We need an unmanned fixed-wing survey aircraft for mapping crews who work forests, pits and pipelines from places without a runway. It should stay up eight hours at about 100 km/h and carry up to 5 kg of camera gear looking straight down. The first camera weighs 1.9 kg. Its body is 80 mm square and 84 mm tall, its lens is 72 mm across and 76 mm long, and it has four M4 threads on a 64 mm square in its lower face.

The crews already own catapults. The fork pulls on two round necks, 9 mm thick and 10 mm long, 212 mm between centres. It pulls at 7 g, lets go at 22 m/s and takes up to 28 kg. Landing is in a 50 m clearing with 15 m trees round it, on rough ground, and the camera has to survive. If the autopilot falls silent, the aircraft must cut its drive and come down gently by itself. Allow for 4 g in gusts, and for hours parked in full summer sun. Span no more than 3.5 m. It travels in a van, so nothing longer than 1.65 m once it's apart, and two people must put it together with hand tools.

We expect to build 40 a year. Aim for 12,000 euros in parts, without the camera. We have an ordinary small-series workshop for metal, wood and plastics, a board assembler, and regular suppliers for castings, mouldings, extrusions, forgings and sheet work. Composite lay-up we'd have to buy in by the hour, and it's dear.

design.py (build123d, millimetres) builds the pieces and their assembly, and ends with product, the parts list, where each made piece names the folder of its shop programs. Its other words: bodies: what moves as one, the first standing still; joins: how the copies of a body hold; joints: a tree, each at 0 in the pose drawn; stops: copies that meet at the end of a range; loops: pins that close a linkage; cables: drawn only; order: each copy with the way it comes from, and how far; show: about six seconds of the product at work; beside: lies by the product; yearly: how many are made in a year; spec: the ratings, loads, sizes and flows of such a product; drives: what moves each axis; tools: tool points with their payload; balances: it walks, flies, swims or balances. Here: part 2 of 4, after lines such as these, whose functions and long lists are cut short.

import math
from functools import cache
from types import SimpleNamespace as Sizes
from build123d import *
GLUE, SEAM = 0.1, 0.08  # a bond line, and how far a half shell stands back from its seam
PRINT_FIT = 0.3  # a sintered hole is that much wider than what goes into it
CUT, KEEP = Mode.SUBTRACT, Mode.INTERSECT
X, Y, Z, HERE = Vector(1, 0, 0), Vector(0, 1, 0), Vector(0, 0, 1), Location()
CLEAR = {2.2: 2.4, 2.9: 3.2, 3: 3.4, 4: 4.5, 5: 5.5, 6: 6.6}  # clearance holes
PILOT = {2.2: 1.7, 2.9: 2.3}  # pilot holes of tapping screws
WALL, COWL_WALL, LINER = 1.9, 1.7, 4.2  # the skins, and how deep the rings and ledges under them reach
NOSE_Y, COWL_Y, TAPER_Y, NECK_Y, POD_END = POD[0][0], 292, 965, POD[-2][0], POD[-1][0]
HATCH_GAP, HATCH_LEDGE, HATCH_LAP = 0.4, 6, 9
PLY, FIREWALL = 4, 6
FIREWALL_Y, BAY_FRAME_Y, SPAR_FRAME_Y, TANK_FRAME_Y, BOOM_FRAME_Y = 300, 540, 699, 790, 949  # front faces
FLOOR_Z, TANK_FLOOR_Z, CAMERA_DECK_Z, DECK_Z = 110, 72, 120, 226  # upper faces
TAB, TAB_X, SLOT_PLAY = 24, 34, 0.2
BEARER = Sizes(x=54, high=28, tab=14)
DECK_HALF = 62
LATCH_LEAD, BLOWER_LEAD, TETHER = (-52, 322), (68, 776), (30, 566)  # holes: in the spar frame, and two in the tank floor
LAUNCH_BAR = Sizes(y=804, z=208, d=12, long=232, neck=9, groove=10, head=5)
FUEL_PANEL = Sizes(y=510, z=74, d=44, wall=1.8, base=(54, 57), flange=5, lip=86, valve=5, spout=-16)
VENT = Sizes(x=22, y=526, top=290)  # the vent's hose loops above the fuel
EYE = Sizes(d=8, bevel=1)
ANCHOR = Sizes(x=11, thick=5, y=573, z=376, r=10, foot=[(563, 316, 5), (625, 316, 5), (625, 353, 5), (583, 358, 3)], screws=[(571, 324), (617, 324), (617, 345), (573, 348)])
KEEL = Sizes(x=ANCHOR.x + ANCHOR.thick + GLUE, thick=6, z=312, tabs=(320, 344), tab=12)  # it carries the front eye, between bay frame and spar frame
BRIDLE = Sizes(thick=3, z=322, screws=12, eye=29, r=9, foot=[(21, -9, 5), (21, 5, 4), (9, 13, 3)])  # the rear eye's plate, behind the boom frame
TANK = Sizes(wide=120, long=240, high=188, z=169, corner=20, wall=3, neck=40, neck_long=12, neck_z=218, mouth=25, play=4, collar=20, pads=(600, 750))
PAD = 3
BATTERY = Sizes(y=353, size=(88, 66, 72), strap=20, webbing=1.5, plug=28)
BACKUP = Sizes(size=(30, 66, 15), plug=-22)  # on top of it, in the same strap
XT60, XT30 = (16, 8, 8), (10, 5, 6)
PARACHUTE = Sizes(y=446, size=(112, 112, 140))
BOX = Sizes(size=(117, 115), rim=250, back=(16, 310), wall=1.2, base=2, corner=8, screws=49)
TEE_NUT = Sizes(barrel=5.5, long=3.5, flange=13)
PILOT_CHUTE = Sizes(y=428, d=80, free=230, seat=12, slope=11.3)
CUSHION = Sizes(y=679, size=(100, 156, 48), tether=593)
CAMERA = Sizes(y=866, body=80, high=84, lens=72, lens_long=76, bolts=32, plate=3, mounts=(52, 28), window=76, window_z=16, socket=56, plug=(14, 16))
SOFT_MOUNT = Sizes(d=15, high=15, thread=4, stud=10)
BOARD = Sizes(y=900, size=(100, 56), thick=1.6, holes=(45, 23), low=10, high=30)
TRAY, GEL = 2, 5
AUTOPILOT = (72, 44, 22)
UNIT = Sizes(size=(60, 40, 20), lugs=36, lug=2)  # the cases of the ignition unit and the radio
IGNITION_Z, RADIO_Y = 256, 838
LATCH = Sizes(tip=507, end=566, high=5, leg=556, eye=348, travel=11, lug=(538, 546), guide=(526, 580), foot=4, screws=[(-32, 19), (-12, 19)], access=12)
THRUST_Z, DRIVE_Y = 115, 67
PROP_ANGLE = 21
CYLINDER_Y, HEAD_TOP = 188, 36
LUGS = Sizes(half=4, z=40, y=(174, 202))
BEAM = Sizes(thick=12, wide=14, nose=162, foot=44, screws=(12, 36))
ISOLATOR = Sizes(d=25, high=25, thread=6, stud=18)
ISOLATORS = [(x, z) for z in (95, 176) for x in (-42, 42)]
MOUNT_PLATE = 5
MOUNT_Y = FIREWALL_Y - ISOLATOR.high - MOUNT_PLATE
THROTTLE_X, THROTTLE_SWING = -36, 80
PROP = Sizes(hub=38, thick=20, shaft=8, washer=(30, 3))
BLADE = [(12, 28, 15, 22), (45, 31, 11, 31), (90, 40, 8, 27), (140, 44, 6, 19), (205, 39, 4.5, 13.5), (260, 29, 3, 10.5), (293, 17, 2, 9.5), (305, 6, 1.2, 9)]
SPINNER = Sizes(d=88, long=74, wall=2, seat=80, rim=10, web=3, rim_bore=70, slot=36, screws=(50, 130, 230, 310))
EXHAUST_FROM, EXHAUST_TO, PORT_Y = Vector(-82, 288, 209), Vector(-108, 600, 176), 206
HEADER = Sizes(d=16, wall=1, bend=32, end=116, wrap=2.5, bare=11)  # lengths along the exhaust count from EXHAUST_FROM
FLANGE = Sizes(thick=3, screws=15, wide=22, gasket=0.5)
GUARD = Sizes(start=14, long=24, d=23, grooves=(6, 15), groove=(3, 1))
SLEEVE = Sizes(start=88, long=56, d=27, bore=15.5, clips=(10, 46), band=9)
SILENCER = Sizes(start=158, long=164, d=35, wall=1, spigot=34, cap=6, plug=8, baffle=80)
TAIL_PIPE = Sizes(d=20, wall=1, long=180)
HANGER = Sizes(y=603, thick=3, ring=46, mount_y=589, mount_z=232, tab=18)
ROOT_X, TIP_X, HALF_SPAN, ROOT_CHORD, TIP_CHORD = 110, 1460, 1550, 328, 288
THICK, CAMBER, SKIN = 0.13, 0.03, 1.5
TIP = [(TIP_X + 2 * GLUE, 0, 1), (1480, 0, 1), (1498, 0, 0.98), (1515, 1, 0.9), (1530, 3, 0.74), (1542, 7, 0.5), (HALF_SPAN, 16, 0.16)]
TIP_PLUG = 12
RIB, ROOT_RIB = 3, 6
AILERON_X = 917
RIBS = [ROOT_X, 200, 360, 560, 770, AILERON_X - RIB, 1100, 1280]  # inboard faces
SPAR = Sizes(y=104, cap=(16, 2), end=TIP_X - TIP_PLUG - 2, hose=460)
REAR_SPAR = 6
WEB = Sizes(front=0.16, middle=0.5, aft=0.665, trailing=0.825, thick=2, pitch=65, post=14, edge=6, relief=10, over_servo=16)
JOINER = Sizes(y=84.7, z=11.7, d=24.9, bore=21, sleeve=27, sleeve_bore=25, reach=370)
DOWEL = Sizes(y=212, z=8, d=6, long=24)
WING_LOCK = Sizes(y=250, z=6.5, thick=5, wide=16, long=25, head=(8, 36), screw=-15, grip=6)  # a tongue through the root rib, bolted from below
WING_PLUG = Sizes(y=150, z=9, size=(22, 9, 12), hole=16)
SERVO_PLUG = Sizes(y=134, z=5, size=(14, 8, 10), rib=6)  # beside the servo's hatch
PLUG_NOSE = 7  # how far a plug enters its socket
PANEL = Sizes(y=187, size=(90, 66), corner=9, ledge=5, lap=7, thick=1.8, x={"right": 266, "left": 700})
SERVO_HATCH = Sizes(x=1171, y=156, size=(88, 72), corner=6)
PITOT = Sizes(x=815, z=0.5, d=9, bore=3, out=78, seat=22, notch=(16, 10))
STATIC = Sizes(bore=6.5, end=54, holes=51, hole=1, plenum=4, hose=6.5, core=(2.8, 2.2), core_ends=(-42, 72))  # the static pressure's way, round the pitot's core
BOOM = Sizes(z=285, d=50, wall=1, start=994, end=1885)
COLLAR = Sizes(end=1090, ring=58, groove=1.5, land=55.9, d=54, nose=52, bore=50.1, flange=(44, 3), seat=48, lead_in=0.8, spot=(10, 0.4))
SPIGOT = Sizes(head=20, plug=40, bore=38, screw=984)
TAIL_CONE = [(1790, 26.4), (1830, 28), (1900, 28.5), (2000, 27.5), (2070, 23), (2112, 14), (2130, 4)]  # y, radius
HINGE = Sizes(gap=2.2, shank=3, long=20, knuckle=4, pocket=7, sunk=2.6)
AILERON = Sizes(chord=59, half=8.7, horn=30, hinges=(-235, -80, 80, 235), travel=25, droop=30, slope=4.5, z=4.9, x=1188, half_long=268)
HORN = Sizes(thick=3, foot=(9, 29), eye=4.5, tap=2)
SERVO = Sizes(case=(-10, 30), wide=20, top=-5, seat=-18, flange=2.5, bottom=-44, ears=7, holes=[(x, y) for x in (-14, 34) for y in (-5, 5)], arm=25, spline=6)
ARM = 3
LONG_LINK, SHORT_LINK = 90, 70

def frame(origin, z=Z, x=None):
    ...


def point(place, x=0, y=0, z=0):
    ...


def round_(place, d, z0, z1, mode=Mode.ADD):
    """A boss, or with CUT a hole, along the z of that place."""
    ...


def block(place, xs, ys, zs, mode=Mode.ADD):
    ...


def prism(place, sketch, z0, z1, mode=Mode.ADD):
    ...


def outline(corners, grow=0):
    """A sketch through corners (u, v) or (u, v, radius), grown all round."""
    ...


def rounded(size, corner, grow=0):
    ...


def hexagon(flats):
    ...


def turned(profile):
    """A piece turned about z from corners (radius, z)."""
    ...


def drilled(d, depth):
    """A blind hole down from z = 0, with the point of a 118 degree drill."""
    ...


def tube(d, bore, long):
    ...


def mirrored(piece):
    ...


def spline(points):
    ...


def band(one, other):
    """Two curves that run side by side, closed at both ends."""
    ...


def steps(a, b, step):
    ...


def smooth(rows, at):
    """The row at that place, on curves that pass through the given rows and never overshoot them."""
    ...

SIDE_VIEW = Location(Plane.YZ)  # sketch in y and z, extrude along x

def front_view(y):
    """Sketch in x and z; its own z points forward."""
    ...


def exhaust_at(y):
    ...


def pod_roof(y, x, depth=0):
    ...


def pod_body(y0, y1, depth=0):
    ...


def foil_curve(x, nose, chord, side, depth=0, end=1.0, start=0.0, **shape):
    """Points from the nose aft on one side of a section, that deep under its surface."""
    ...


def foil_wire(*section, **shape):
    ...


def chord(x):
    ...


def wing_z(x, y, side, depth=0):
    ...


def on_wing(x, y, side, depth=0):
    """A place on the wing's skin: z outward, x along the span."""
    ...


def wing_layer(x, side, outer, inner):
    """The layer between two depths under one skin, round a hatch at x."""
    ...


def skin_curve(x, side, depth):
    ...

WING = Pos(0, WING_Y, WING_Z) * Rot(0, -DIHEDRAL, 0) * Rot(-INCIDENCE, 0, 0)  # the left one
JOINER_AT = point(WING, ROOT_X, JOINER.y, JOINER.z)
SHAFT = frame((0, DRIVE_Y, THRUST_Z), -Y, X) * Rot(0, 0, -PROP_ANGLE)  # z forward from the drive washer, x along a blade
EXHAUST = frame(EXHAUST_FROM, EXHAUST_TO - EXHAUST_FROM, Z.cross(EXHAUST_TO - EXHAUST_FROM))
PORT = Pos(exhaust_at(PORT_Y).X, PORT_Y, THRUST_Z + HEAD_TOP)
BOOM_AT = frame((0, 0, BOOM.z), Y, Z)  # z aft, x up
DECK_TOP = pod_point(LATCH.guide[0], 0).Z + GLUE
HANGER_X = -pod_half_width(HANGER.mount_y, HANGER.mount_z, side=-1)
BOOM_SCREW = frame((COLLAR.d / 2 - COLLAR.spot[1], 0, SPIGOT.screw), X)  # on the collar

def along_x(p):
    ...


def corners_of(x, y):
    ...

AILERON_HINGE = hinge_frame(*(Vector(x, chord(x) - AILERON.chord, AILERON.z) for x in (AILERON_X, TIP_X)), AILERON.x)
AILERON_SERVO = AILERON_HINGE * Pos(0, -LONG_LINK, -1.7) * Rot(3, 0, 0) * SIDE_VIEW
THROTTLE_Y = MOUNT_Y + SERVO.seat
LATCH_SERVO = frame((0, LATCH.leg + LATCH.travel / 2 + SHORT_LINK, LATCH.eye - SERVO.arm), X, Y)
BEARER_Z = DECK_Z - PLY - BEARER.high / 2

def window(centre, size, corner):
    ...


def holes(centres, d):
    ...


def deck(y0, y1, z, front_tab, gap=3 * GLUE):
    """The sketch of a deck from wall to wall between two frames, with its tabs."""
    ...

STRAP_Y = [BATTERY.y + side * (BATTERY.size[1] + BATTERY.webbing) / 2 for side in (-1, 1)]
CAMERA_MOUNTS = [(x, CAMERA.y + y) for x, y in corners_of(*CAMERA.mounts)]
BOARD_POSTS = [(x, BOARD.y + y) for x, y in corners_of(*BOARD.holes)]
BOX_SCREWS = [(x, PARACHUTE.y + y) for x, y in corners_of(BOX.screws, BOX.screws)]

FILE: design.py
def make_bay_floor():
    with BuildPart() as part:
        with BuildSketch():
            add(deck(FIREWALL_Y + FIREWALL, BAY_FRAME_Y, FLOOR_Z, FIREWALL))
            for y, side in zip(STRAP_Y, (-1, 1)):
                window((0, y + side * (PLY - BATTERY.webbing) / 2), (BATTERY.strap + 4, PLY), 1)
            window((0, FUEL_PANEL.y), (28, 10), 4.5)  # hoses
            holes([(VENT.x, VENT.y)], 6)
            holes(BOX_SCREWS, TEE_NUT.barrel - 0.1)
        extrude(amount=PLY / 2, both=True)
    return part.part


def make_tank_floor():
    """The tank stands on it, and the cushion pushes against it from below."""
    with BuildPart() as part:
        with BuildSketch():
            add(deck(BAY_FRAME_Y + PLY, TANK_FRAME_Y, TANK_FLOOR_Z, PLY, GLUE))
            with Locations(*[(side * (TANK.wide / 2 + PAD + 20 - GLUE), SPAR_FRAME_Y + PLY / 2) for side in (-1, 1)]):
                Rectangle(40, PLY + SLOT_PLAY, mode=CUT)
            holes([BLOWER_LEAD], 12)
            holes([TETHER], 3)
        extrude(amount=PLY / 2, both=True)
    return part.part


def make_keel():
    y0, y1 = BAY_FRAME_Y + PLY + GLUE, SPAR_FRAME_Y - GLUE
    with BuildPart() as part:
        with BuildSketch():
            Polygon((y0, KEEL.z), (y1, KEEL.z), *[(y, pod_roof(y, KEEL.x + KEEL.thick, WALL + GLUE)) for y in steps(y1, y0, 40)], align=None)
            with Locations(*[((y0 + y1) / 2, z) for z in KEEL.tabs]):
                Rectangle(y1 - y0 + 2 * PLY, KEEL.tab)
            holes(ANCHOR.screws, CLEAR[5])
            holes([(LATCH.leg, LATCH.eye)], 7)
        extrude(amount=KEEL.thick / 2, both=True)
    return part.part


def make_camera_deck():
    with BuildPart() as part:
        with BuildSketch():
            add(deck(TANK_FRAME_Y + PLY, BOOM_FRAME_Y, CAMERA_DECK_Z, PLY))
            window((0, CAMERA.y), (CAMERA.body + 7, CAMERA.body + 10), 8)
            window((0, CAMERA.y + CAMERA.body / 2), (CAMERA.plug[0] + 6, 2 * CAMERA.plug[1] + 8), 6)  # the camera comes in with its plug on
            holes(CAMERA_MOUNTS, CLEAR[4])
        extrude(amount=PLY / 2, both=True)
    return part.part


def make_avionics_deck():
    y0, y1 = TANK_FRAME_Y + PLY + GLUE, BOOM_FRAME_Y - GLUE
    with BuildPart() as part:
        with BuildSketch():
            with Locations((0, (y0 + y1) / 2)):
                Rectangle(2 * DECK_HALF, y1 - y0)
            holes([*BOARD_POSTS, (-UNIT.lugs, RADIO_Y), (UNIT.lugs, RADIO_Y)], CLEAR[3])
            window((0, BOARD.y), (60, 30), 12)
            window((0, 935), (70, 14), 6)  # leads from below
        extrude(amount=PLY / 2, both=True)
    return part.part


def make_deck_bearer():
    y0, y1 = TANK_FRAME_Y + PLY + GLUE, BOOM_FRAME_Y - GLUE
    with BuildPart() as part:
        with BuildSketch():
            with Locations(((y0 + y1) / 2, BEARER_Z)):
                Rectangle(y1 - y0, BEARER.high)
                Rectangle(y1 - y0 + 2 * PLY, BEARER.tab)
            holes([(LAUNCH_BAR.y, LAUNCH_BAR.z)], LAUNCH_BAR.d + 2 * GLUE)
        extrude(amount=PLY / 2, both=True)
    return part.part


def launch_bar_profile():
    """One end, from the middle outward: the catapult's fork takes the neck."""
    r, neck, end = LAUNCH_BAR.d / 2, LAUNCH_BAR.neck / 2, LAUNCH_BAR.long / 2
    inner, outer = end - LAUNCH_BAR.head - LAUNCH_BAR.groove, end - LAUNCH_BAR.head
    return [(r, inner), (neck, inner), (neck, outer), (r, outer), (r, end - 1), (r - 1, end), (0, end)]


def make_launch_bar():
    return turned([*[(r, -z) for r, z in launch_bar_profile()[::-1]], *launch_bar_profile()])


# ======================================================================== tank, recovery, camera, electrics


def tank_body(depth=0):
    """y aft from the front face, z from the middle."""
    with BuildPart() as part:
        block(HERE, (depth - TANK.wide / 2, TANK.wide / 2 - depth), (depth, TANK.long - depth), (depth - TANK.high / 2, TANK.high / 2 - depth))
        fillet(part.edges(), TANK.corner - depth)
        round_(front_view(0) * Pos(0, TANK.neck_z - TANK.z), TANK.neck - 2 * depth, -depth - 1, TANK.neck_long - depth)
        fillet(part.faces().sort_by(Axis.Y)[0].edges(), 4 - depth)
        fillet(part.faces().filter_by(Plane.XZ).sort_by(Axis.Y)[1].inner_wires().edges(), 2 + depth)
    return part.part


def make_tank():
    with BuildPart() as part:
        add(tank_body())
        add(tank_body(TANK.wall), mode=CUT)
        round_(front_view(0) * Pos(0, TANK.neck_z - TANK.z), TANK.mouth, 0, TANK.neck_long, CUT)
    return part.part


def make_tank_pad():
    with BuildPart() as part:
        prism(HERE, rounded((76, 36), 6), -PAD / 2, PAD / 2)
    return part.part


def make_tank_collar():
    """As the spar frame squeezes it."""
    with BuildPart() as part:
        prism(HERE, rounded((TANK.wide, TANK.high), TANK.corner, PAD), -TANK.collar / 2, TANK.collar / 2)
        prism(HERE, rounded((TANK.wide, TANK.high), TANK.corner, -GLUE), -TANK.collar, TANK.collar, CUT)
    return part.part


STOPPER_TUBES = [(-6, -4), (6, -4), (0, 7)]  # feed, fill, vent


def make_tank_stopper():
    with BuildPart() as part:
        round_(HERE, TANK.mouth + 1.5, -12, 0)  # its rubber, as expanded
        round_(HERE, 31, 0, 2)
        for x, y in STOPPER_TUBES:
            round_(Pos(x, y), 4, -20, 9)
            round_(Pos(x, y), 3, -20, 9, CUT)
    return part.part


def make_clunk():
    return turned([(1.5, 0), (5, 0), (7, 2), (7, 16), (2.5, 19), (2.5, 26), (1.5, 26)])


def soft_pack(size, corner):
    with BuildPart() as part:
        Box(*size, align=(Align.CENTER, Align.CENTER, Align.MIN))
        fillet(part.edges(), corner)
    return part.part


def make_parachute():
    return soft_pack(PARACHUTE.size, 20)


def make_pilot_chute():
    """Its spring at full length, in its cloth; z = 0 on the lid's seat."""
    r = PILOT_CHUTE.d / 2
    return turned([(0, -PILOT_CHUTE.free), (r, -PILOT_CHUTE.free, 6), (r, 0), (0, 0)])


def make_parachute_box():
    floor, rear = Pos(0, PARACHUTE.y, FLOOR_Z), PARACHUTE.y + BOX.size[1] / 2
    deep, top = BOX.back
    with BuildPart() as part:
        prism(floor, rounded(BOX.size, BOX.corner), 0, top - FLOOR_Z)
        prism(floor, rounded(BOX.size, BOX.corner, -BOX.wall), BOX.base, top - FLOOR_Z, CUT)
        prism(SIDE_VIEW, outline([(FIREWALL_Y, BOX.rim), (rear - 2 * deep, BOX.rim, 20), (rear - deep + 4, top + 10), (FIREWALL_Y, top + 10)]), -100, 100, CUT)
        for x, y in BOX_SCREWS:
            round_(Pos(x, y, FLOOR_Z), CLEAR[4], 0, BOX.base, CUT)
    return part.part


def make_tee_nut():
    return turned([(2, -1), (TEE_NUT.flange / 2, -1), (TEE_NUT.flange / 2, 0), (TEE_NUT.barrel / 2, 0), (TEE_NUT.barrel / 2, TEE_NUT.long), (2, TEE_NUT.long)])


def harness_socket(place):
    block(place, (-7 - GLUE, 7 + GLUE), (-3 - GLUE, 3 + GLUE), (-4, 0), CUT)


BLOWER_SOCKET = frame((0, CUSHION.size[1] / 2, CUSHION.size[2] / 2), Y, X)


def make_cushion():
    with BuildPart() as part:
        add(soft_pack(CUSHION.size, 16))
        harness_socket(BLOWER_SOCKET)
    return part.part


def make_battery():
    with BuildPart() as part:
        add(soft_pack(BATTERY.size, 3))
        prism(Pos(BATTERY.plug, 0, BATTERY.size[2]), rounded(XT60, 1), -XT60[2], 0, CUT)  # its socket
    return part.part


BACKUP_SOCKET = frame((BACKUP.size[0] / 2, BACKUP.plug, BACKUP.size[2] / 2), X, Y)


def make_backup_battery():
    with BuildPart() as part:
        add(soft_pack(BACKUP.size, 2))
        prism(BACKUP_SOCKET, rounded(XT30, 1), -XT30[2], 0, CUT)
    return part.part


def battery_plug(size):
    with BuildPart() as part:
        prism(HERE, rounded(size, 1, 0.02), -size[2], 0)
        prism(HERE, rounded(size, 1, 1), 0, size[2])
    return part.part


def make_battery_strap():
    inside = (BATTERY.size[1], BATTERY.size[2] + BACKUP.size[2] + PLY)
    with BuildPart() as part:
        with BuildSketch(Plane.YZ):
            RectangleRounded(inside[0] + 2 * BATTERY.webbing, inside[1] + 2 * BATTERY.webbing, BATTERY.webbing)
            Rectangle(*inside, mode=CUT)
        extrude(amount=BATTERY.strap / 2, both=True)
    return part.part


def eye_plate(corners, eye, r, screws, hole, thick):
    """A plate with a round head, whose eye is bevelled on both sides for the cord."""
    with BuildPart() as part:
        with BuildSketch():
            add(outline(corners))
            with Locations(eye):
                Circle(r)
            holes([eye], EYE.d)
            holes(screws, hole)
        extrude(amount=thick / 2, both=True)
        chamfer([edge for edge in part.edges().filter_by(GeomType.CIRCLE) if abs(edge.length - math.pi * EYE.d) < 0.01], EYE.bevel)
    return part.part


def make_bridle_plate():
    half = [*BRIDLE.foot, (BRIDLE.r, BRIDLE.eye)]
    return eye_plate([*half, *[(-x, *rest) for x, *rest in half[::-1]]], (0, BRIDLE.eye), BRIDLE.r, [(-BRIDLE.screws, 0), (BRIDLE.screws, 0)], CLEAR[5], BRIDLE.thick)


def make_bridle_anchor():
    """In the side view."""
    return eye_plate([*ANCHOR.foot, (ANCHOR.y + ANCHOR.r, ANCHOR.z), (ANCHOR.y - ANCHOR.r, ANCHOR.z)], (ANCHOR.y, ANCHOR.z), ANCHOR.r, ANCHOR.screws, 5, ANCHOR.thick)


FUEL_AXIS = along_x(Vector(0, FUEL_PANEL.y, FUEL_PANEL.z))


def make_fuel_panel():
    p, d = FUEL_PANEL, FUEL_PANEL.d - PRINT_FIT
    skin = lambda depth: pod_body(p.y - p.d, p.y + p.d, depth)
    with BuildPart() as flange:
        round_(FUEL_AXIS, p.d + 2 * p.flange, p.base[0], p.lip)
        add(skin(WALL + 1.5 * GLUE), mode=KEEP)
        add(pod_body(p.y - p.d - 2, p.y + p.d + 2, LINER), mode=CUT)
    with BuildPart() as lip:
        round_(FUEL_AXIS, d, p.base[0], p.lip)
        block(FUEL_AXIS, (-d, d), (-d, p.spout + 6), (0, p.lip), KEEP)
    with BuildPart() as part:
        round_(FUEL_AXIS, d, p.base[0], p.lip)
        add(skin(-1), mode=KEEP)
        add(flange.part)
        add(lip.part)
        round_(FUEL_AXIS, d - 2 * p.wall, p.base[1], p.lip, CUT)
        round_(FUEL_AXIS * Pos(0, p.spout), 9, p.base[0], p.lip + 2)  # the vent's hose is bonded into this spout
        round_(FUEL_AXIS * Pos(0, p.spout), 4 + PRINT_FIT, p.base[0], p.lip + 2, CUT)
        round_(FUEL_AXIS * Pos(0, p.valve), CLEAR[6], *p.base, CUT)
    return part.part


def make_filler():
    return turned([(0, -23), (2, -23), (2, -15), (3, -15), (3, 0), (7, 0), (7, 16), (2.5, 16), (2.5, 4), (0, 4)])


def make_latch_bolt():
    """In the side view; its lug runs in the guide's window."""
    low, high = DECK_TOP + GLUE, DECK_TOP + GLUE + LATCH.high
    with BuildPart() as part:
        with BuildSketch():
            nose = [(LATCH.tip, low + 2), (LATCH.tip + 3, low + 0.5), (LATCH.tip + 14, low + 0.5), (LATCH.tip + 16, low)]  # clear of the lid
            Polygon(*nose, (LATCH.end, low), (LATCH.end, high), (LATCH.tip, high), align=None)
            with Locations((sum(LATCH.lug) / 2, high)):
                Rectangle(LATCH.lug[1] - LATCH.lug[0], 6)
            with Locations((LATCH.leg, (LATCH.eye + low) / 2)):
                SlotCenterToCenter(low - LATCH.eye, 8, rotation=90)
            holes([(LATCH.leg, LATCH.eye)], HORN.tap)
        extrude(amount=ARM / 2, both=True)
    return part.part


def make_latch_guide():
    side, roof = ARM / 2 + 0.2, DECK_TOP + LATCH.high + 0.4
    middle, long = Pos(0, sum(LATCH.guide) / 2), LATCH.guide[1] - LATCH.guide[0]
    with BuildPart() as part:
        prism(middle, rounded((18, long), 5), DECK_TOP - 3, DECK_TOP + 1.5)
        prism(middle, rounded((9, long - 2), 2), DECK_TOP, roof + 2)
        prism(Pos(ANCHOR.x - 2, ANCHOR.y), rounded((22, 32), 4), DECK_TOP - 4, DECK_TOP + 1)  # it covers the slot round the bridle's eye
        block(Pos(ANCHOR.x, ANCHOR.y, DECK_TOP), (-PRINT_FIT, ANCHOR.thick + PRINT_FIT), (-ANCHOR.r - PRINT_FIT, ANCHOR.r + PRINT_FIT), (-5, 5), CUT)
        block(HERE, (-side, side), (LATCH.tip, LATCH.end + LATCH.travel + 0.4), (DECK_TOP - 3, roof), CUT)
        block(HERE, (-side, side), (LATCH.lug[0], LATCH.lug[1] + LATCH.travel), (DECK_TOP, roof + 2), CUT)
        add(pod_body(LATCH.guide[0] - 20, LATCH.guide[1] + 20, -GLUE), mode=CUT)
    return part.part


def make_latch_bracket():
    foot = SPAR_FRAME_Y - LATCH_SERVO.position.Y
    with BuildPart() as part:
        block(HERE, (SERVO.case[0] - 9, foot), (-13, 14), (SERVO.seat - 8, SERVO.seat))
        block(HERE, (foot - LATCH.foot, foot), (-13, 23), (SERVO.seat - 19, SERVO.seat + 11))
        for x, dz in LATCH.screws:
            round_(Pos(0, dz, x) * SIDE_VIEW, CLEAR[3], foot - LATCH.foot, foot, CUT)
        block(HERE, (SERVO.case[0] - 0.3, SERVO.case[1] + 0.3), (-SERVO.wide / 2 - 0.3, SERVO.wide / 2 + 0.3), (SERVO.bottom, 0), CUT)
        for x, y in SERVO.holes:
            round_(Pos(x, y), PILOT[2.9], SERVO.bottom, 0, CUT)
    return part.part


CAMERA_SOCKET = frame((0, CAMERA.body / 2, CAMERA.socket), Y, X)


def make_camera():
    with BuildPart() as part:
        prism(HERE, rounded((CAMERA.body, CAMERA.body), 8), 0, CAMERA.high - 6)
        prism(HERE, rounded((CAMERA.body - 12, CAMERA.body - 12), 8), CAMERA.high - 6, CAMERA.high)
        round_(HERE, CAMERA.lens - 6, -CAMERA.lens_long, 0)
        for z in (-10, -44, -CAMERA.lens_long):
            round_(HERE, CAMERA.lens, z, z + 10)
        round_(HERE, CAMERA.lens - 12, -CAMERA.lens_long, 6 - CAMERA.lens_long, CUT)
        round_(CAMERA_SOCKET, 11, 0, 5)
        for x, y in corners_of(CAMERA.bolts, CAMERA.bolts):
            round_(Pos(x, y), 4, 0, 9, CUT)
    return part.part


def make_camera_plug():
    d, long = CAMERA.plug
    return turned([(5.48, 0), (d / 2, 0), (d / 2, long - 1), (d / 2 - 1, long), (0, long), (0, 5), (5.48, 5)])


def make_camera_plate():
    with BuildPart() as part:
        with BuildSketch():
            RectangleRounded(2 * CAMERA.mounts[0] + 16, CAMERA.body + 6, 12)
            Circle(CAMERA.lens / 2 + 0.5, mode=CUT)
            holes(corners_of(CAMERA.bolts, CAMERA.bolts) + corners_of(*CAMERA.mounts), CLEAR[4])
        extrude(amount=CAMERA.plate / 2, both=True)
    return part.part


def bobbin(sizes):
    """A rubber mount with a stud at each end."""
    with BuildPart() as part:
        round_(HERE, sizes.d, 0, sizes.high)
        round_(HERE, sizes.thread, -sizes.stud, sizes.high + sizes.stud)
    return part.part


def make_board():
    with BuildPart() as part:
        with BuildSketch():
            RectangleRounded(*BOARD.size, 3)
            holes(corners_of(*BOARD.holes), 3.2)
        extrude(amount=BOARD.thick)
    return part.part


def standoff(high, stud):
    with BuildPart() as part:
        prism(HERE, hexagon(5.5), 0, high)
        round_(HERE, 3, -stud, 0)
        round_(HERE, 3, high - 7, high, CUT)
    return part.part


def make_autopilot_tray():
    with BuildPart() as part:
        with BuildSketch():
            RectangleRounded(*BOARD.size, 5)
            holes(corners_of(*BOARD.holes), CLEAR[3])
            window((0, 0), (36, 26), 6)
        extrude(amount=TRAY / 2, both=True)
    return part.part


def make_gel_pad():
    return soft_pack((12, 12, GEL), 0.5)


AUTOPILOT_PLUGS = [(x, y) for y in (-9, 9) for x in (-22, 0, 22)]


def make_autopilot():
    with BuildPart() as part:
        prism(HERE, rounded(AUTOPILOT, 5), 0, AUTOPILOT[2])
        chamfer(part.faces().sort_by(Axis.Z)[-1].edges(), 1.5)
        for x, y in AUTOPILOT_PLUGS:
            harness_socket(Pos(x, y, AUTOPILOT[2]))
    return part.part


def make_harness_plug():
    with BuildPart() as part:
        block(HERE, (-7, 7), (-3, 3), (-4, 8))
        block(HERE, (-2, 2), (3, 4), (1, 7))  # its key and catch
    return part.part


def cased_unit(stub=0):
    with BuildPart() as part:
        prism(HERE, rounded(UNIT.size, 4), 0, UNIT.size[2])
        prism(HERE, rounded((2 * UNIT.lugs + 10, 12), 4), 0, UNIT.lug)
        for x in (-UNIT.lugs, UNIT.lugs):
            round_(Pos(x, 0), CLEAR[3], 0, UNIT.lug, CUT)
        if stub:
            round_(Pos(-20, -10), 9, 0, stub)  # the radio's aerial
    return part.part


def make_antenna():
    return soft_pack((36, 36, 9), 1.5)


def make_switch():
    with BuildPart() as part:
        block(HERE, (-14, 14), (-8, 8), (-19, -2))
        round_(HERE, 16, -2, 0)
        round_(HERE, 12, 0, 9)
        round_(Rot(0, 8, 0), 4.5, 6, 24)
    return part.part


def make_switch_nut():
    with BuildPart() as part:
        prism(HERE, hexagon(15), 0, 2.5)
        round_(HERE, 12, 0, 2.5, CUT)
    return part.part


# ======================================================================== engine, propeller, exhaust

CYLINDER = frame((0, CYLINDER_Y, THRUST_Z), -X, Y)  # z from the crank toward the head
CARBURETTOR = frame((THROTTLE_X, THROTTLE_Y, THRUST_Z), -Y, X)
SPARK_PLUG = CYLINDER * Pos(26, 12, 92) * Rot(0, 90, 0) * Rot(-20, 0, 0)
CRANK_NOSE = 26  # the drive hub's length


def make_engine():
    case = front_view(0) * Pos(0, THRUST_Z)
    with BuildPart() as part:
        with Locations(SHAFT * Pos(0, 0, -CRANK_NOSE - 33)):
            Cone(24, 17, 64)  # the housing of the two main bearings
        round_(case, 60, -222, -155)
        block(Pos(0, CYLINDER_Y, THRUST_Z), (-LUGS.half, LUGS.half), (-22, 22), (-LUGS.z - 6, LUGS.z + 6))
        round_(CYLINDER, 44, 0, 104)
        for z in range(36, 70, 5):
            round_(CYLINDER, 62, z, z + 1.6)
        for z in range(73, 104, 6):
            prism(CYLINDER, rounded((72, 2 * HEAD_TOP - 2), 15), z, z + 2)
        prism(CYLINDER, rounded((60, 60), 14), 104, 109)
        for side in (-1, 1):
            prism(CYLINDER * Pos(-6, 14 * side) * Rot(0, 0, 8 * side), rounded((48, 19), 9), 104, 119)  # rocker covers
            round_(CYLINDER * Pos(-33.5, 9 * side), 6, 14, 80)  # pushrod tubes
        block(CYLINDER, (-42, -20), (-16, 16), (10, 34))  # cam box
        block(SHAFT * Rot(0, 0, PROP_ANGLE), (-5, 5), (14, 23), (-CRANK_NOSE - 13, -CRANK_NOSE - 1))  # Hall sensor
        block(PORT, (-FLANGE.screws - 6, FLANGE.screws + 6), (-11, 11), (-18, 0))
        round_(CARBURETTOR, 21, 4, 32)
        round_(CARBURETTOR * Pos(0, 0, 16) * Rot(90, 0, 0), 15, 0, 26)  # air inlet
        round_(CARBURETTOR * Pos(0, 0, 16) * Rot(90, 0, 0), 11, 11, 26, CUT)
        round_(CARBURETTOR * Pos(0, 0, 26) * Rot(90, 0, 0) * Rot(0, 35, 0), 4, 0, 20)  # fuel nipple
        round_(CYLINDER * Pos(48, -8), 14, -THROTTLE_X, 88)  # intake pipe
        round_(CYLINDER * Pos(0, -8, 81) * Rot(0, 90, 0), 13, 0, 48)
        round_(SPARK_PLUG, 14, -8, 15)
        round_(SPARK_PLUG, 9, 15, 33)
        round_(SHAFT, 15 + GLUE, -90, 0, CUT)
        round_(CARBURETTOR, 8 + GLUE, 0, 26, CUT)
        round_(PORT, HEADER.d - 2 * HEADER.wall, -14, 0, CUT)
        for side in (-1, 1):
            round_(PORT * Pos(side * FLANGE.screws, 0), 4, -10, 0, CUT)
            for y in LUGS.y:
                round_(along_x(Vector(0, y, THRUST_Z + side * LUGS.z)), CLEAR[4], -LUGS.half, LUGS.half, CUT)
    return part.part


def make_crankshaft():
    """Its drive washer, at z = 0, is knurled."""
    return turned([(0, -89.9), (7.5, -89.9), (7.5, -CRANK_NOSE), (15, -CRANK_NOSE), (15, -8), (19, -5), (19, 0), (PROP.shaft / 2, 0), (PROP.shaft / 2, 39), (0, 39)])


def lever(reach, hub, spindle, long):
    """An arm on its spindle, with a tapped hole for a ball link."""
    with BuildPart() as part:
        with BuildSketch(Plane.XY.offset(-ARM / 2)):
            Circle(hub / 2)
            with Locations((reach / 2, 0)):
                SlotCenterToCenter(reach, 7)
            holes([(reach, 0)], HORN.tap)
        extrude(amount=ARM)
        round_(HERE, spindle, 0, long)
    return part.part


def make_throttle_barrel():
    return lever(SERVO.arm, 12, 8, 26 - GLUE)


def make_plug_cap():
    return turned([(4.35, 16), (7.5, 16), (7.5, 35), (4.5, 38), (0, 38), (0, 34), (4.35, 34)])


def beam_outline():
    x0, x1 = LUGS.half, LUGS.half + BEAM.wide
    return [(x0, BEAM.nose, 2), (x1, BEAM.nose, 2), (x1, LUGS.y[1] + 10, 20), (BEAM.foot, MOUNT_Y - 16, 8), (BEAM.foot, MOUNT_Y), (x0, MOUNT_Y)]


BEAM_WINDOW = ((19, 242), 18)
BEAM_TAP = 13


def make_engine_beam():
    with BuildPart() as part:
        with BuildSketch():
            add(outline(beam_outline()))
            holes(BEAM_WINDOW[:1], BEAM_WINDOW[1])
        extrude(amount=BEAM.thick / 2, both=True)
        for y in LUGS.y:
            round_(along_x(Vector(0, y, 0)), 4, 0, BEAM.foot, CUT)
        for x in BEAM.screws:
            round_(front_view(MOUNT_Y) * Pos(x, 0), 4, 0, BEAM_TAP + 3, CUT)
    return part.part


BEAM_SCREWS = [(x, THRUST_Z + side * LUGS.z) for side in (-1, 1) for x in BEAM.screws]
THROTTLE_SERVO_SCREWS = [(THROTTLE_X + x, THRUST_Z + LONG_LINK + y) for x, y in SERVO.holes]


def make_mount_plate():
    with BuildPart() as part:
        with BuildSketch():
            add(outline([(-56, 82, 10), (-4, 66, 20), (46, 66, 8), (56, 86, 10), (56, 189, 10), (8, 221, 6), (-56, 221, 5)]))
            window((THROTTLE_X + sum(SERVO.case) / 2, THRUST_Z + LONG_LINK), (SERVO.case[1] - SERVO.case[0] + 0.6, SERVO.wide + 0.6), 1)
            window((0, 118), (60, 52), 14)
            holes(ISOLATORS, CLEAR[ISOLATOR.thread])
            holes(BEAM_SCREWS, CLEAR[4])
            holes(THROTTLE_SERVO_SCREWS, 3)
        extrude(amount=MOUNT_PLATE / 2, both=True)
    return part.part


def make_propeller():
    sections = [Wire.make_ellipse(wide / 2, thick / 2, Plane(Pos(r, 0, PROP.thick / 2) * Rot(angle, 0, 0) * SIDE_VIEW)) for r, wide, thick, angle in BLADE]
    with BuildPart() as part:
        round_(HERE, PROP.hub, 0, PROP.thick)
        with PolarLocations(0, 2):
            add(Solid.make_loft(sections))
        round_(HERE, PROP.shaft + GLUE, 0, PROP.thick, CUT)
    return part.part


def backplate_profile():
    bore, rim, back = PROP.shaft / 2 + 0.05, SPINNER.seat / 2, SPINNER.web - SPINNER.rim
    return [(bore, 0), (SPINNER.rim_bore / 2, 0), (SPINNER.rim_bore / 2, back), (rim, back), (rim, SPINNER.web - 0.5), (rim - 0.5, SPINNER.web), (bore, SPINNER.web)]


SPINNER_SCREWS = [Rot(0, 0, angle) * frame((0, 0, SPINNER.web - SPINNER.rim + 3.5), X, Z) for angle in SPINNER.screws]
SPINNER_SEAT = SPINNER.d / 2 - 1.5


def make_backplate():
    with BuildPart() as part:
        add(turned(backplate_profile()))
        for place in SPINNER_SCREWS:
            round_(place, 3, SPINNER.rim_bore / 2 - 1, SPINNER.seat / 2, CUT)
    return part.part


def make_propeller_washer():
    return tube(PROP.washer[0], PROP.shaft + 0.4, PROP.washer[1])


def make_spinner():
    base = SPINNER.web - SPINNER.rim
    with BuildPart() as part:
        for depth, mode in ((0, Mode.ADD), (SPINNER.wall, CUT)):
            with BuildSketch(Plane.XZ.shift_origin((0, 0, base))):
                Ellipse(SPINNER.d / 2 - depth, SPINNER.long - depth)
                Rectangle(SPINNER.seat / 2 + GLUE if depth else SPINNER.d, SPINNER.long, align=Align.MIN, mode=KEEP)
            revolve(axis=Axis.Z, mode=mode)
        prism(SIDE_VIEW * Pos(0, base), rounded((SPINNER.slot, 2 * (PROP.thick + SPINNER.rim + 1)), 9), -SPINNER.d, SPINNER.d, CUT)  # the blades' slots
        for place in SPINNER_SCREWS:
            round_(place, CLEAR[3], 30, SPINNER.d, CUT)
            round_(place, 6, SPINNER_SEAT, SPINNER.d, CUT)
    return part.part


def header_path():
    """Its start, the corner of its bend, and its end."""
    return point(PORT, z=FLANGE.gasket + 0.3), exhaust_at(PORT_Y), point(EXHAUST, z=HEADER.end)


def along_header(corners, d, bore):
    with BuildPart() as part:
        with BuildLine():
            FilletPolyline(*corners, radius=HEADER.bend)
        with BuildSketch(Plane(origin=corners[0])):
            Circle(d / 2)
            Circle(bore / 2, mode=CUT)
        sweep()
    return part.part


def make_header():
    return along_header(header_path(), HEADER.d, HEADER.d - 2 * HEADER.wall)


def make_header_wrap():
    """All the way inside the cowl. With the pipe at 550 C its surface stays near 200, and the cheek's foil takes a tenth of what that radiates."""
    return along_header([point(PORT, z=HEADER.bare), header_path()[1], point(EXHAUST, z=GUARD.start - GLUE)], HEADER.d + 2 * HEADER.wrap, HEADER.d)


def port_plate(bore, thick):
    with BuildPart() as part:
        with BuildSketch():
            Circle(FLANGE.wide / 2 + 1)
            SlotCenterToCenter(2 * FLANGE.screws, 12)
            Circle(bore / 2, mode=CUT)
            holes([(-FLANGE.screws, 0), (FLANGE.screws, 0)], CLEAR[4])
        extrude(amount=thick / 2, both=True)
    return part.part


def make_exhaust_flange():
    return port_plate(HEADER.d + 0.12, FLANGE.thick)


def make_exhaust_gasket():
    return port_plate(HEADER.d - 2 * HEADER.wall, FLANGE.gasket)


def make_header_guard():
    bore, r, long = HEADER.d / 2, GUARD.d / 2, GUARD.long
    wide, deep = GUARD.groove
    grooves = [corner for z in GUARD.grooves for corner in ((r, z), (r - deep, z), (r - deep, z + wide), (r, z + wide))]
    return turned([(bore, 0), (r - 1, 0), (r, 1), *grooves, (r, long - 1), (r - 1, long), (bore, long)])


def make_hose_clip():
    with BuildPart() as part:
        round_(HERE, SLEEVE.d + 1.4, -SLEEVE.band / 2, SLEEVE.band / 2)
        round_(Pos(SLEEVE.d / 2 + 3, 0) * Rot(90, 0, 0), 7.5, -7, 7)  # the worm's housing
        prism(Pos(SLEEVE.d / 2 + 3, 0) * Rot(90, 0, 0), hexagon(6), 7, 12)
        round_(HERE, SLEEVE.d, -SLEEVE.band, SLEEVE.band, CUT)
    return part.part


SILENCER_SEAT = SILENCER.d / 2 - SILENCER.wall - 0.04


def inlet_cap_profile():
    """z = 0 at the silencer's front edge."""
    bore, r, s = HEADER.d / 2 - 1.5, SILENCER.d / 2, SILENCER
    nose = -s.cap - s.spigot
    return [(bore, nose), (HEADER.d / 2 - 0.5, nose), (HEADER.d / 2, nose + 0.5), (HEADER.d / 2, -s.cap), (r - 3, -s.cap), (r, 3 - s.cap), (r, 0), (SILENCER_SEAT, 0), (SILENCER_SEAT, s.plug - 0.5), (SILENCER_SEAT - 0.5, s.plug), (r - 3, s.plug), (r - 3, -2), (bore, -2)]


def outlet_cap_profile():
    """z = 0 at the silencer's rear edge."""
    bore, r, s = TAIL_PIPE.d / 2 + 0.04, SILENCER.d / 2, SILENCER
    return [(bore, -s.plug), (SILENCER_SEAT - 0.5, -s.plug), (SILENCER_SEAT, 0.5 - s.plug), (SILENCER_SEAT, 0), (r, 0), (r, 2), (bore + 2, s.cap + 2), (bore, s.cap + 2)]


def make_inlet_cap():
    return turned(inlet_cap_profile())


def make_outlet_cap():
    return turned(outlet_cap_profile())


def make_silencer():
    return tube(SILENCER.d, SILENCER.d - 2 * SILENCER.wall, SILENCER.long)


def make_tail_pipe():
    return tube(TAIL_PIPE.d, TAIL_PIPE.d - 2 * TAIL_PIPE.wall, TAIL_PIPE.long)


def make_baffle():
    with BuildPart() as part:
        with BuildSketch():
            Circle(SILENCER_SEAT)
            with PolarLocations(10.5, 7):
                Circle(2.75, mode=CUT)
        extrude(amount=FLANGE.thick / 2, both=True)
    return part.part


HANGER_AT = front_view(HANGER.y) * Pos(exhaust_at(HANGER.y).X, exhaust_at(HANGER.y).Z)

HANGER_TAB = Sizes(x=HANGER_X - SOFT_MOUNT.high - HANGER_AT.position.X, y=HANGER.mount_z - HANGER_AT.position.Z, z=HANGER.y - HANGER.mount_y)  # its hole, on the face toward the pod


def hanger_flat():
    """The ring and its arm, up to where the tab's bend starts."""
    edge = HANGER_TAB.x - 2 * HANGER.thick
    with BuildSketch() as sketch:
        Circle(HANGER.ring / 2)
        Polygon((edge - 16, 0), (edge, 0), (edge, HANGER_TAB.y + HANGER.tab / 2), (edge - 9, HANGER_TAB.y + HANGER.tab / 2), align=None)
        Circle(SILENCER.d / 2 + 0.35, mode=CUT)
    return sketch.sketch


def make_hanger():
    t, tab = HANGER.thick, HANGER_TAB
    with BuildPart() as part:
        prism(HERE, hanger_flat(), -t / 2, t / 2)
        with BuildSketch(Plane.XZ.offset(-tab.y)):
            with Locations((tab.x - 2 * t, 1.5 * t)):
                Circle(2 * t)
                Circle(t, mode=CUT)
                Rectangle(2 * t, 2 * t, align=(Align.MIN, Align.MAX), mode=KEEP)
            with Locations((tab.x, 1.5 * t)):
                Rectangle(t, tab.z + HANGER.tab / 2 - 1.5 * t, align=(Align.MAX, Align.MIN))
        extrude(amount=HANGER.tab / 2, both=True)
        round_(along_x(Vector(0, tab.y, tab.z)), CLEAR[4], tab.x - t, tab.x, CUT)
    return part.part


# ======================================================================== wings; those of the right side are drawn as left ones and mirrored


def aileron_cutout():
    ahead = AILERON.chord + HINGE.gap
    return [(AILERON_X, chord(AILERON_X) - ahead, 1.5), (TIP_X + 10, chord(TIP_X + 10) - ahead), (TIP_X + 10, ROOT_CHORD), (AILERON_X, ROOT_CHORD)]


def pitot_notch():
    wide, deep = PITOT.notch
    return [(PITOT.x - wide / 2, -5), (PITOT.x + wide / 2, -5), (PITOT.x + wide / 2, deep, 2), (PITOT.x - wide / 2, deep, 2)]


def skin_opening(hand, side):
    """The middle, size and corner radius of the hatch in that skin."""
    return ((PANEL.x[hand], PANEL.y), PANEL.size, PANEL.corner) if side > 0 else ((SERVO_HATCH.x, SERVO_HATCH.y), SERVO_HATCH.size, SERVO_HATCH.corner)


def wing_skin(hand, side):
    with BuildPart() as part:
        add(Solid.make_loft([band(skin_curve(x, side, 0), skin_curve(x, side, SKIN)) for x in (ROOT_X, TIP_X)], True))
        centre, size, corner = skin_opening(hand, side)
        with BuildSketch():
            add(outline(aileron_cutout()))
            with Locations(centre):
                RectangleRounded(*size, corner)
            if hand == "right":
                add(outline(pitot_notch()))
        extrude(amount=50, both=True, mode=CUT)
    return part.part if hand == "left" else mirrored(part.part)


def make_upper_skin_left():
    return wing_skin("left", 1)


def make_lower_skin_left():
    return wing_skin("left", -1)


def make_upper_skin_right():
    return wing_skin("right", 1)


def make_lower_skin_right():
    return wing_skin("right", -1)


def cap_z(x, side):
    """The inner face of a spar cap, which runs straight from root to tip."""
    ends = [side * min(side * wing_z(at, SPAR.y + dy, side, SKIN + GLUE) for dy in (-SPAR.cap[0] / 2, SPAR.cap[0] / 2)) for at in (ROOT_X, SPAR.end)]
    return ends[0] + (ends[1] - ends[0]) * (x - ROOT_X) / (SPAR.end - ROOT_X) - side * (SPAR.cap[1] + GLUE / 2)


def spar_middle(x):
    return (cap_z(x, 1) + cap_z(x, -1)) / 2


def rib_thick(k):
    return RIB if k else ROOT_RIB


def joiner_in_wing(x):
    """The joiner is level, so it sinks in the rising wing."""
    centre = point(WING.inverse(), *(JOINER_AT + X * (x - ROOT_X)))
    return centre.Y, centre.Z


def web_end(share):
    return RIBS[5] - GLUE if share == WEB.trailing else SPAR.end


def web_z(share, x, side, depth=SKIN + GLUE):
    """Where a web meets the skin."""
    return side * min(side * wing_z(x, share * chord(x) + dy, side, depth) for dy in (-WEB.thick / 2, WEB.thick / 2))


def web_middle(share, x):
    return (web_z(share, x, 1) + web_z(share, x, -1)) / 2


def web_place(share):
    return frame((0, share * chord(0), 0), Vector(1, share * (chord(1) - chord(0))).cross(Z), Vector(1, share * (chord(1) - chord(0))))


WEB_SHARES = [WEB.front, WEB.middle, WEB.aft, WEB.trailing]


def rib(k):
    thick, x = rib_thick(k), RIBS[k] + rib_thick(k)
    end = chord(x) - (AILERON.chord + HINGE.gap + REAR_SPAR + GLUE if x > AILERON_X else 18)
    curves = [[Vector(p.Y, p.Z) for p in foil_curve(x, 0, chord(x), side, SKIN + 1.5 * GLUE, 0.97)] for side in (1, -1)]
    mean = lambda y: (wing_z(x, y, 1) + wing_z(x, y, -1)) / 2
    with BuildPart() as part:
        with BuildSketch():
            add(Face(Wire([spline(curves[0]), Edge.make_line(curves[0][-1], curves[1][-1]), spline(curves[1][::-1])])))
            Rectangle(end, 100, align=(Align.MIN, Align.CENTER), mode=KEEP)
            for side in (1, -1):
                with Locations((SPAR.y, cap_z(x, side) + side * (5 - GLUE))):
                    Rectangle(SPAR.cap[0] + SLOT_PLAY, 10, mode=CUT)
            with Locations((SPAR.y, spar_middle(x))):
                Rectangle(RIB + SLOT_PLAY, 40, align=(Align.CENTER, Align.MAX), mode=CUT)
            if x < JOINER.reach:
                holes([joiner_in_wing(x - thick / 2)], JOINER.sleeve + 0.3)
            front, middle, aft = (share * chord(x) for share in WEB_SHARES[:3])
            bays = [(8, front, 13)]  # windows between the webs: from, to, height
            if k:
                for share in (share for share in WEB_SHARES if x < web_end(share)):
                    with Locations((share * chord(x - thick / 2), web_middle(share, x))):
                        Rectangle(WEB.thick + 0.3, 40, align=(Align.CENTER, Align.MAX), mode=CUT)
                bays += [(middle, aft, 13), *[(front, SPAR.y - 6, 18)] * (x > JOINER.reach), *[(SPAR.y + 6, middle, 18)] * (k != SERVO_PLUG.rib)]
            for y0, y1, high in bays:
                window(((y0 + y1) / 2, mean((y0 + y1) / 2)), (y1 - y0 - WEB.post, high), high / 2 - 0.5)
            if k == SERVO_PLUG.rib:
                window((SERVO_PLUG.y, SERVO_PLUG.z), [size + 2 * GLUE for size in SERVO_PLUG.size[:2]], 2)
            if not k:
                window((WING_PLUG.y, WING_PLUG.z), [size + 2 * GLUE for size in WING_PLUG.size[:2]], 2)
                holes([(DOWEL.y, DOWEL.z - 0.07)], DOWEL.d + 0.25)
                with Locations((WING_LOCK.y, WING_LOCK.z)):
                    Rectangle(WING_LOCK.wide + SLOT_PLAY, WING_LOCK.thick + 0.3, mode=CUT)
        extrude(amount=thick / 2, both=True)
    return part.part


def make_rib_1():
    return rib(0)


def make_rib_2():
    return rib(1)


def make_rib_3():
    return rib(2)


def make_rib_4():
    return rib(3)


def make_rib_5():
    return rib(4)


def make_rib_6():
    return rib(5)


def make_rib_7():
    return rib(6)


def make_rib_8():
    return rib(7)


def make_spar_web():
    ends = (ROOT_X + GLUE, SPAR.end)
    with BuildPart() as part:
        with BuildSketch():
            Polygon(*[(x, cap_z(x, -1) + GLUE / 2) for x in ends], *[(x, cap_z(x, 1) - GLUE / 2) for x in ends[::-1]], align=None)
            for k, x in enumerate(RIBS):
                with Locations((x + rib_thick(k) / 2, spar_middle(x) - SLOT_PLAY)):
                    Rectangle(rib_thick(k) + SLOT_PLAY, 40, align=(Align.CENTER, Align.MIN), mode=CUT)
            holes([(SPAR.hose, spar_middle(SPAR.hose))], 10)
        extrude(amount=RIB / 2, both=True)
    return part.part


def web(share, hand=None):
    """From skin to skin, half-lapped into the ribs; those of one hand pass that wing's two hatches."""
    ends, along = (ROOT_X + ROOT_RIB + GLUE, web_end(share)), math.hypot(1, share * (chord(1) - chord(0)))
    ribs = [x for x in RIBS[1:] if x < ends[1]]
    reliefs = []  # middle, length, the edge that is left, and the side that is cut away
    for side in (1, -1) if hand else ():
        (x, _), size, _ = skin_opening(hand, side)
        reliefs.append((x, size[0] + 2 * PANEL.lap + 2, WEB.over_servo if (side, share) == (-1, WEB.middle) else web_z(share, x, side, WEB.relief), side))
    with BuildPart() as part:
        with BuildSketch():
            Polygon(*[(x * along, web_z(share, x, -1)) for x in ends], *[(x * along, web_z(share, x, 1)) for x in ends[::-1]], align=None)
            for x in ribs:
                with Locations(((x + RIB / 2) * along, web_middle(share, x) - SLOT_PLAY)):
                    Rectangle(RIB + 0.3, 40, align=(Align.CENTER, Align.MIN), mode=CUT)
            for x, long, z, side in reliefs:
                window((x * along, z + side * 20), (long, 40), 3)
            for x0, x1 in zip([ends[0], *[x + RIB for x in ribs]], [*ribs, ends[1]]):
                pitch = (x1 - x0) / round((x1 - x0) / WEB.pitch)
                for x in steps(x0 + pitch / 2, x1 + pitch / 2, pitch + GLUE)[:-1]:
                    high = web_z(share, x, 1) - web_z(share, x, -1) - 2 * WEB.edge
                    if high > WEB.edge and all(abs(x - at) > (long + pitch) / 2 for at, long, *_ in reliefs):
                        window((x * along, web_middle(share, x)), (pitch - WEB.post, high), high / 2 - 0.5)
        extrude(amount=WEB.thick / 2, both=True)
    return part.part


def make_front_web():
    return web(WEB.front)


def make_middle_web_left():
    return web(WEB.middle, "left")


def make_middle_web_right():
    return web(WEB.middle, "right")


def make_aft_web_left():
    return web(WEB.aft, "left")


def make_aft_web_right():
    return web(WEB.aft, "right")


def make_trailing_web():
    return web(WEB.trailing)


def make_wing_lock():
    """x from the root rib's middle. Its head bears on the rib's back, and its flat shank can't turn."""
    lock, neck = WING_LOCK, ROOT_RIB / 2 + 1.5 * GLUE
    half = [(-lock.long, lock.wide / 2 - 2), (3 - lock.long, lock.wide / 2), (neck, lock.wide / 2), (neck, lock.head[1] / 2), (neck + lock.head[0], lock.head[1] / 2, 3)]
    with BuildPart() as part:
        with BuildSketch():
            add(outline([*[(x, -y, *r) for x, y, *r in half], *half[::-1]]))
            holes([(lock.screw, 0)], 5)
        extrude(amount=lock.thick / 2, both=True)
    return part.part


def doubler(k):
    """From cap to cap between two ribs: it ties the joiner's sleeve to the web."""
    ends = (RIBS[k] + rib_thick(k) + GLUE, RIBS[k + 1] - GLUE)
    with BuildPart() as part:
        with BuildSketch():
            Polygon(*[(x, cap_z(x, -1) + GLUE / 2) for x in ends], *[(x, cap_z(x, 1) - GLUE / 2) for x in ends[::-1]], align=None)
        extrude(amount=PLY / 2, both=True)
    return part.part


def make_inner_doubler():
    return doubler(0)


def make_outer_doubler():
    return doubler(1)


def make_sleeve_plug():
    with BuildPart() as part:
        round_(HERE, JOINER.sleeve_bore - 2 * GLUE, -RIB / 2, RIB / 2)
    return part.part


def make_spar_cap():
    with BuildPart() as part:
        block(HERE, (0.2, SPAR.end - ROOT_X), (-SPAR.cap[0] / 2, SPAR.cap[0] / 2), (0, SPAR.cap[1]))
    return part.part


def cap_place(side):
    root, tip = (Vector(x, SPAR.y, cap_z(x, side)) for x in (ROOT_X, SPAR.end))
    return frame(root, (tip - root).cross(Y) * side, tip - root)


def make_rear_spar():
    """Along the aileron's hinge, seen from the front."""
    ends = (AILERON_X - AILERON.x + 0.15, TIP_X - AILERON.x - 0.2)
    edge = lambda x, side: (x, wing_z(AILERON.x + x, point(AILERON_HINGE, x, -HINGE.gap).Y, side, SKIN + GLUE) - AILERON.z)
    with BuildPart() as part:
        with BuildSketch():
            Polygon(*[edge(x, -1) for x in ends], *[edge(x, 1) for x in ends[::-1]], align=None)
            holes([(x, 0) for x in AILERON.hinges], HINGE.shank + GLUE)
        extrude(amount=REAR_SPAR / 2, both=True)
    return part.part


@cache
def make_wing_tip_left():
    def section(x, back, share, depth=0, end=1.0):
        long = chord(x) - back * 1.6
        return foil_wire(x, back, long, depth=depth, end=end, thick=THICK * share)

    plug_end = 0.72
    with BuildPart() as part:
        add(Solid.make_loft([section(*row) for row in TIP]))
        add(Solid.make_loft([section(x, 0, 1, SKIN + 1.5 * GLUE, plug_end) for x in (TIP_X - TIP_PLUG, TIP_X + 2)], True))
        add(Solid.make_loft([section(x, 0, 1, SKIN + 1.6, plug_end - 0.01) for x in (TIP_X - TIP_PLUG - 1, TIP_X + 6)], True), mode=CUT)
        add(Solid.make_loft([section(*row, 1.5, 0.9) for row in [(TIP_X + 4, 0, 1), *TIP[1:5]]]), mode=CUT)
    return part.part


def make_wing_tip_right():
    return mirrored(make_wing_tip_left())


def hatch_screws(hand, side):
    (x, y), size, _ = skin_opening(hand, side)
    spots = [(x, y + end * (size[1] / 2 - 6)) for end in (-1, 1)] if side > 0 else [(x + a, y + b) for a, b in corners_of(size[0] / 2 - 6, size[1] / 2 - 8)]
    return [on_wing(*spot, side) for spot in spots]


def wing_ledge(hand, side):
    """The frame under a hatch in the wing; under the top panels it has a shelf for a sensor."""
    (x, y), size, corner = skin_opening(hand, side)
    with BuildPart() as recess:
        add(wing_layer(x, side, -1, PANEL.thick + GLUE))
        prism(Pos(x, y), rounded(size, corner), -50, 50, KEEP)
    with BuildPart() as part:
        add(wing_layer(x, side, SKIN + GLUE, SKIN + 2.8))
        prism(Pos(x, y), rounded(size, corner, PANEL.lap), -50, 50, KEEP)
        prism(Pos(x, y), rounded(size, corner, -PANEL.ledge), -50, 50, CUT)
        add(recess.part, mode=CUT)
        for place in hatch_screws(hand, side):
            round_(place, 7, -8, -PANEL.thick - 0.2)
            round_(place, PILOT[2.2], -8, 0, CUT)
        if side > 0:
            shelf = on_wing(x, y, side)
            block(shelf, (-size[0] / 2, size[0] / 2), (-12, 12), (-15.5, -14))
            for end in (-1, 1):
                block(shelf, (end * (size[0] / 2 - 1.5), end * size[0] / 2), (-12, 12), (-15.5, -3))
            block(shelf, (-size[0], size[0]), (-8, 8), (-14, -6), CUT)  # the way of its lead and hoses
    return part.part if hand == "left" else mirrored(part.part)


def wing_hatch(hand, side):
    (x, y), size, corner = skin_opening(hand, side)
    with BuildPart() as part:
        add(wing_layer(x, side, 0, PANEL.thick))
        prism(Pos(x, y), rounded(size, corner, -HATCH_GAP), -50, 50, KEEP)
        if side < 0:  # the servo's posts, and its arm's slot
            for end, out in zip(SERVO.case, (-1, 1)):
                block(AILERON_SERVO, (end + out * 0.3, end + out * (SERVO.ears + 0.2)), (-11.5, 9), (SERVO.seat - 9, SERVO.seat))
            for u, v in SERVO.holes:
                round_(AILERON_SERVO * Pos(u, v), PILOT[2.9], SERVO.seat - 9, SERVO.seat, CUT)
            block(AILERON_SERVO, (-23, 20), (-20, 0), (-2.5, 2.5), CUT)
        for place in hatch_screws(hand, side):
            round_(place, CLEAR[2.2], -3, 1, CUT)
            round_(place, 4.8, -0.5, 1, CUT)
    return part.part if hand == "left" else mirrored(part.part)


def make_panel_ledge_left():
    return wing_ledge("left", 1)


def make_panel_ledge_right():
    return wing_ledge("right", 1)


def make_servo_ledge_left():
    return wing_ledge("left", -1)


def make_servo_ledge_right():
    return wing_ledge("right", -1)


def make_wing_panel_left():
    return wing_hatch("left", 1)


def make_wing_panel_right():
    return wing_hatch("right", 1)


def make_servo_hatch_left():
    return wing_hatch("left", -1)


def make_servo_hatch_right():
    return wing_hatch("right", -1)


SENSOR = Sizes(size=(30, 20, 9), barbs=(-4, 4), barb=6)


def wing_sensor(barbs=()):
    with BuildPart() as part:
        add(soft_pack(SENSOR.size, 1))
        for y in barbs:
            round_(Pos(SENSOR.size[0] / 2, y, SENSOR.size[2] / 2 - 0.5) * SIDE_VIEW, 2.5, 0, SENSOR.barb)
    return part.part


def plug_nose(size, play=0):
    """Round at one end, so it enters one way only."""
    a, b = size[0] / 2 - 2 + play, size[1] / 2 - 2 + play
    return outline([(-a, -b), (a, -b, b - 0.3), (a, b, b - 0.3), (-a, b)])


def keyed_plug(size):
    with BuildPart() as part:
        prism(HERE, rounded(size, 2), 0, size[2])
        prism(HERE, plug_nose(size), -PLUG_NOSE, 0)
        chamfer(part.faces().sort_by(Axis.Z)[0].edges(), 0.8)
    return part.part


def keyed_socket(size, play):
    """In the frame of its plug."""
    with BuildPart() as part:
        prism(HERE, rounded(size, 2), -size[2] - GLUE, -GLUE)
        prism(HERE, plug_nose(size, play), -PLUG_NOSE - 0.5, 0, CUT)
    return part.part


PITOT_AT = frame((PITOT.x, 0, PITOT.z), -Y, X)  # z forward from the leading edge


def make_pitot_socket():
    def nose(depth, half):
        return Solid.make_loft([foil_wire(x, 0, chord(x), depth=depth, end=0.11) for x in (PITOT.x - half, PITOT.x + half)], True)

    with BuildPart() as face:  # it fills the notch in the skins
        add(nose(-0.6, 10))
        prism(HERE, outline(pitot_notch(), -0.25), -30, 30, KEEP)
    with BuildPart() as part:
        add(nose(SKIN + 1.5 * GLUE, 14))
        add(face.part)
        with Locations(PITOT_AT * Pos(0, 0, 3)):
            Cone(7.4, 6, 10)
        round_(PITOT_AT, PITOT.d + PRINT_FIT, -PITOT.seat, 10, CUT)
        with BuildSketch(Plane(PITOT_AT).offset(-PITOT.seat)):  # the static pressure's plenum
            SlotCenterPoint((STATIC.hose / 2, 0), (STATIC.hose, 0), STATIC.bore)
        extrude(amount=-STATIC.plenum, mode=CUT)
        round_(PITOT_AT, STATIC.core[0] + PRINT_FIT, -40, 0, CUT)  # core and hose are bonded in
        round_(PITOT_AT * Pos(STATIC.hose, 0), 4 + PRINT_FIT, -40, -PITOT.seat - 1, CUT)
    return mirrored(part.part)


def pitot_profile():
    r, bore = PITOT.d / 2, PITOT.bore / 2
    return [(bore, -PITOT.seat), (r - 0.5, -PITOT.seat), (r, 0.5 - PITOT.seat), (r, PITOT.out - 6), (bore + 0.8, PITOT.out), (bore, PITOT.out)]


def make_pitot_tube():
    with BuildPart() as part:
        add(turned(pitot_profile()))
        with Locations(Pos(0, 0, -PITOT.seat) * Rot(180, 0, 0)):
            add(drilled(STATIC.bore, PITOT.seat + STATIC.end), mode=CUT)
        for angle in (0, 90):
            round_(Rot(0, 0, angle) * Pos(0, 0, STATIC.holes) * SIDE_VIEW, STATIC.hole, -PITOT.d, PITOT.d, CUT)
    return part.part


# ======================================================================== boom and tail


def collar_profile():
    """z is the aircraft's y: the outside from the front aft, and the inside from the rear forward."""
    c, ring, stop = COLLAR, POD_END + COLLAR.groove, BOOM.start - SPIGOT.head
    front, shoulder = BOOM_FRAME_Y, BOOM_FRAME_Y + PLY + GLUE
    outside = [(c.nose / 2 - 0.5, front), (c.nose / 2, front + 0.5), (c.nose / 2, shoulder), (c.d / 2, shoulder), (c.d / 2, NECK_Y - 2), (c.land / 2, NECK_Y), (c.land / 2, ring),
               (c.ring / 2, ring), (c.ring / 2, c.end - 1), (c.ring / 2 - 1, c.end)]
    inside = [(c.bore / 2 + c.lead_in, c.end), (c.bore / 2, c.end - c.lead_in), (c.bore / 2, stop), (c.flange[0] / 2, stop),
              (c.flange[0] / 2, stop - c.flange[1]), (c.seat / 2, stop - c.flange[1]), (c.seat / 2, front + 0.5), (c.seat / 2 + 0.5, front)]
    return outside, inside


def make_boom_collar():
    outside, inside = collar_profile()
    with BuildPart() as part:
        add(turned(outside + inside))
        round_(BOOM_SCREW, COLLAR.spot[0], 0, 2, CUT)
        round_(BOOM_SCREW, CLEAR[5], -5, 0, CUT)
    return part.part


def spigot_profile():
    """z = 0 at the boom's front end."""
    r, plug, bore = BOOM.d / 2, BOOM.d / 2 - BOOM.wall - 0.05, SPIGOT.bore / 2
    return [(bore, -SPIGOT.head), (r - 1, -SPIGOT.head), (r, 1 - SPIGOT.head), (r, 0), (plug, 0), (plug, SPIGOT.plug - 0.5), (plug - 0.5, SPIGOT.plug), (plug - 1.5, SPIGOT.plug), (plug - 1.5, 4), (bore, 4)]


def make_boom_spigot():
    with BuildPart() as part:
        add(turned(spigot_profile()))
        round_(frame((0, 0, SPIGOT.screw - BOOM.start), X), 5, 0, BOOM.d, CUT)
    return part.part


def connector_plate(bore):
    with BuildPart() as part:
        with BuildSketch():
            Circle(bore / 2 - GLUE)
            window((0, 0), [size + 2 * GLUE for size in WING_PLUG.size[:2]], 2)
        extrude(amount=PLY / 2, both=True)
    return part.part


def make_plug_plate():  # it holds the tail's plug in the spigot
    return connector_plate(SPIGOT.bore)


def make_socket_plate():  # it holds the tail's socket in the collar
    return connector_plate(COLLAR.seat)


def tail_cone_body(depth, y0, y1):
    with BuildPart() as part:
        with BuildSketch(Plane.XZ):
            with BuildLine():
                edge = [(smooth(TAIL_CONE, y)[0] - depth, y) for y in steps(y0, y1, 10)]
                Spline(*edge)
                Polyline(edge[-1], (0, y1), (0, y0), edge[0])
            make_face()
        revolve(axis=Axis.Z)
    return part.part.moved(BOOM_AT * Rot(0, 0, 180))
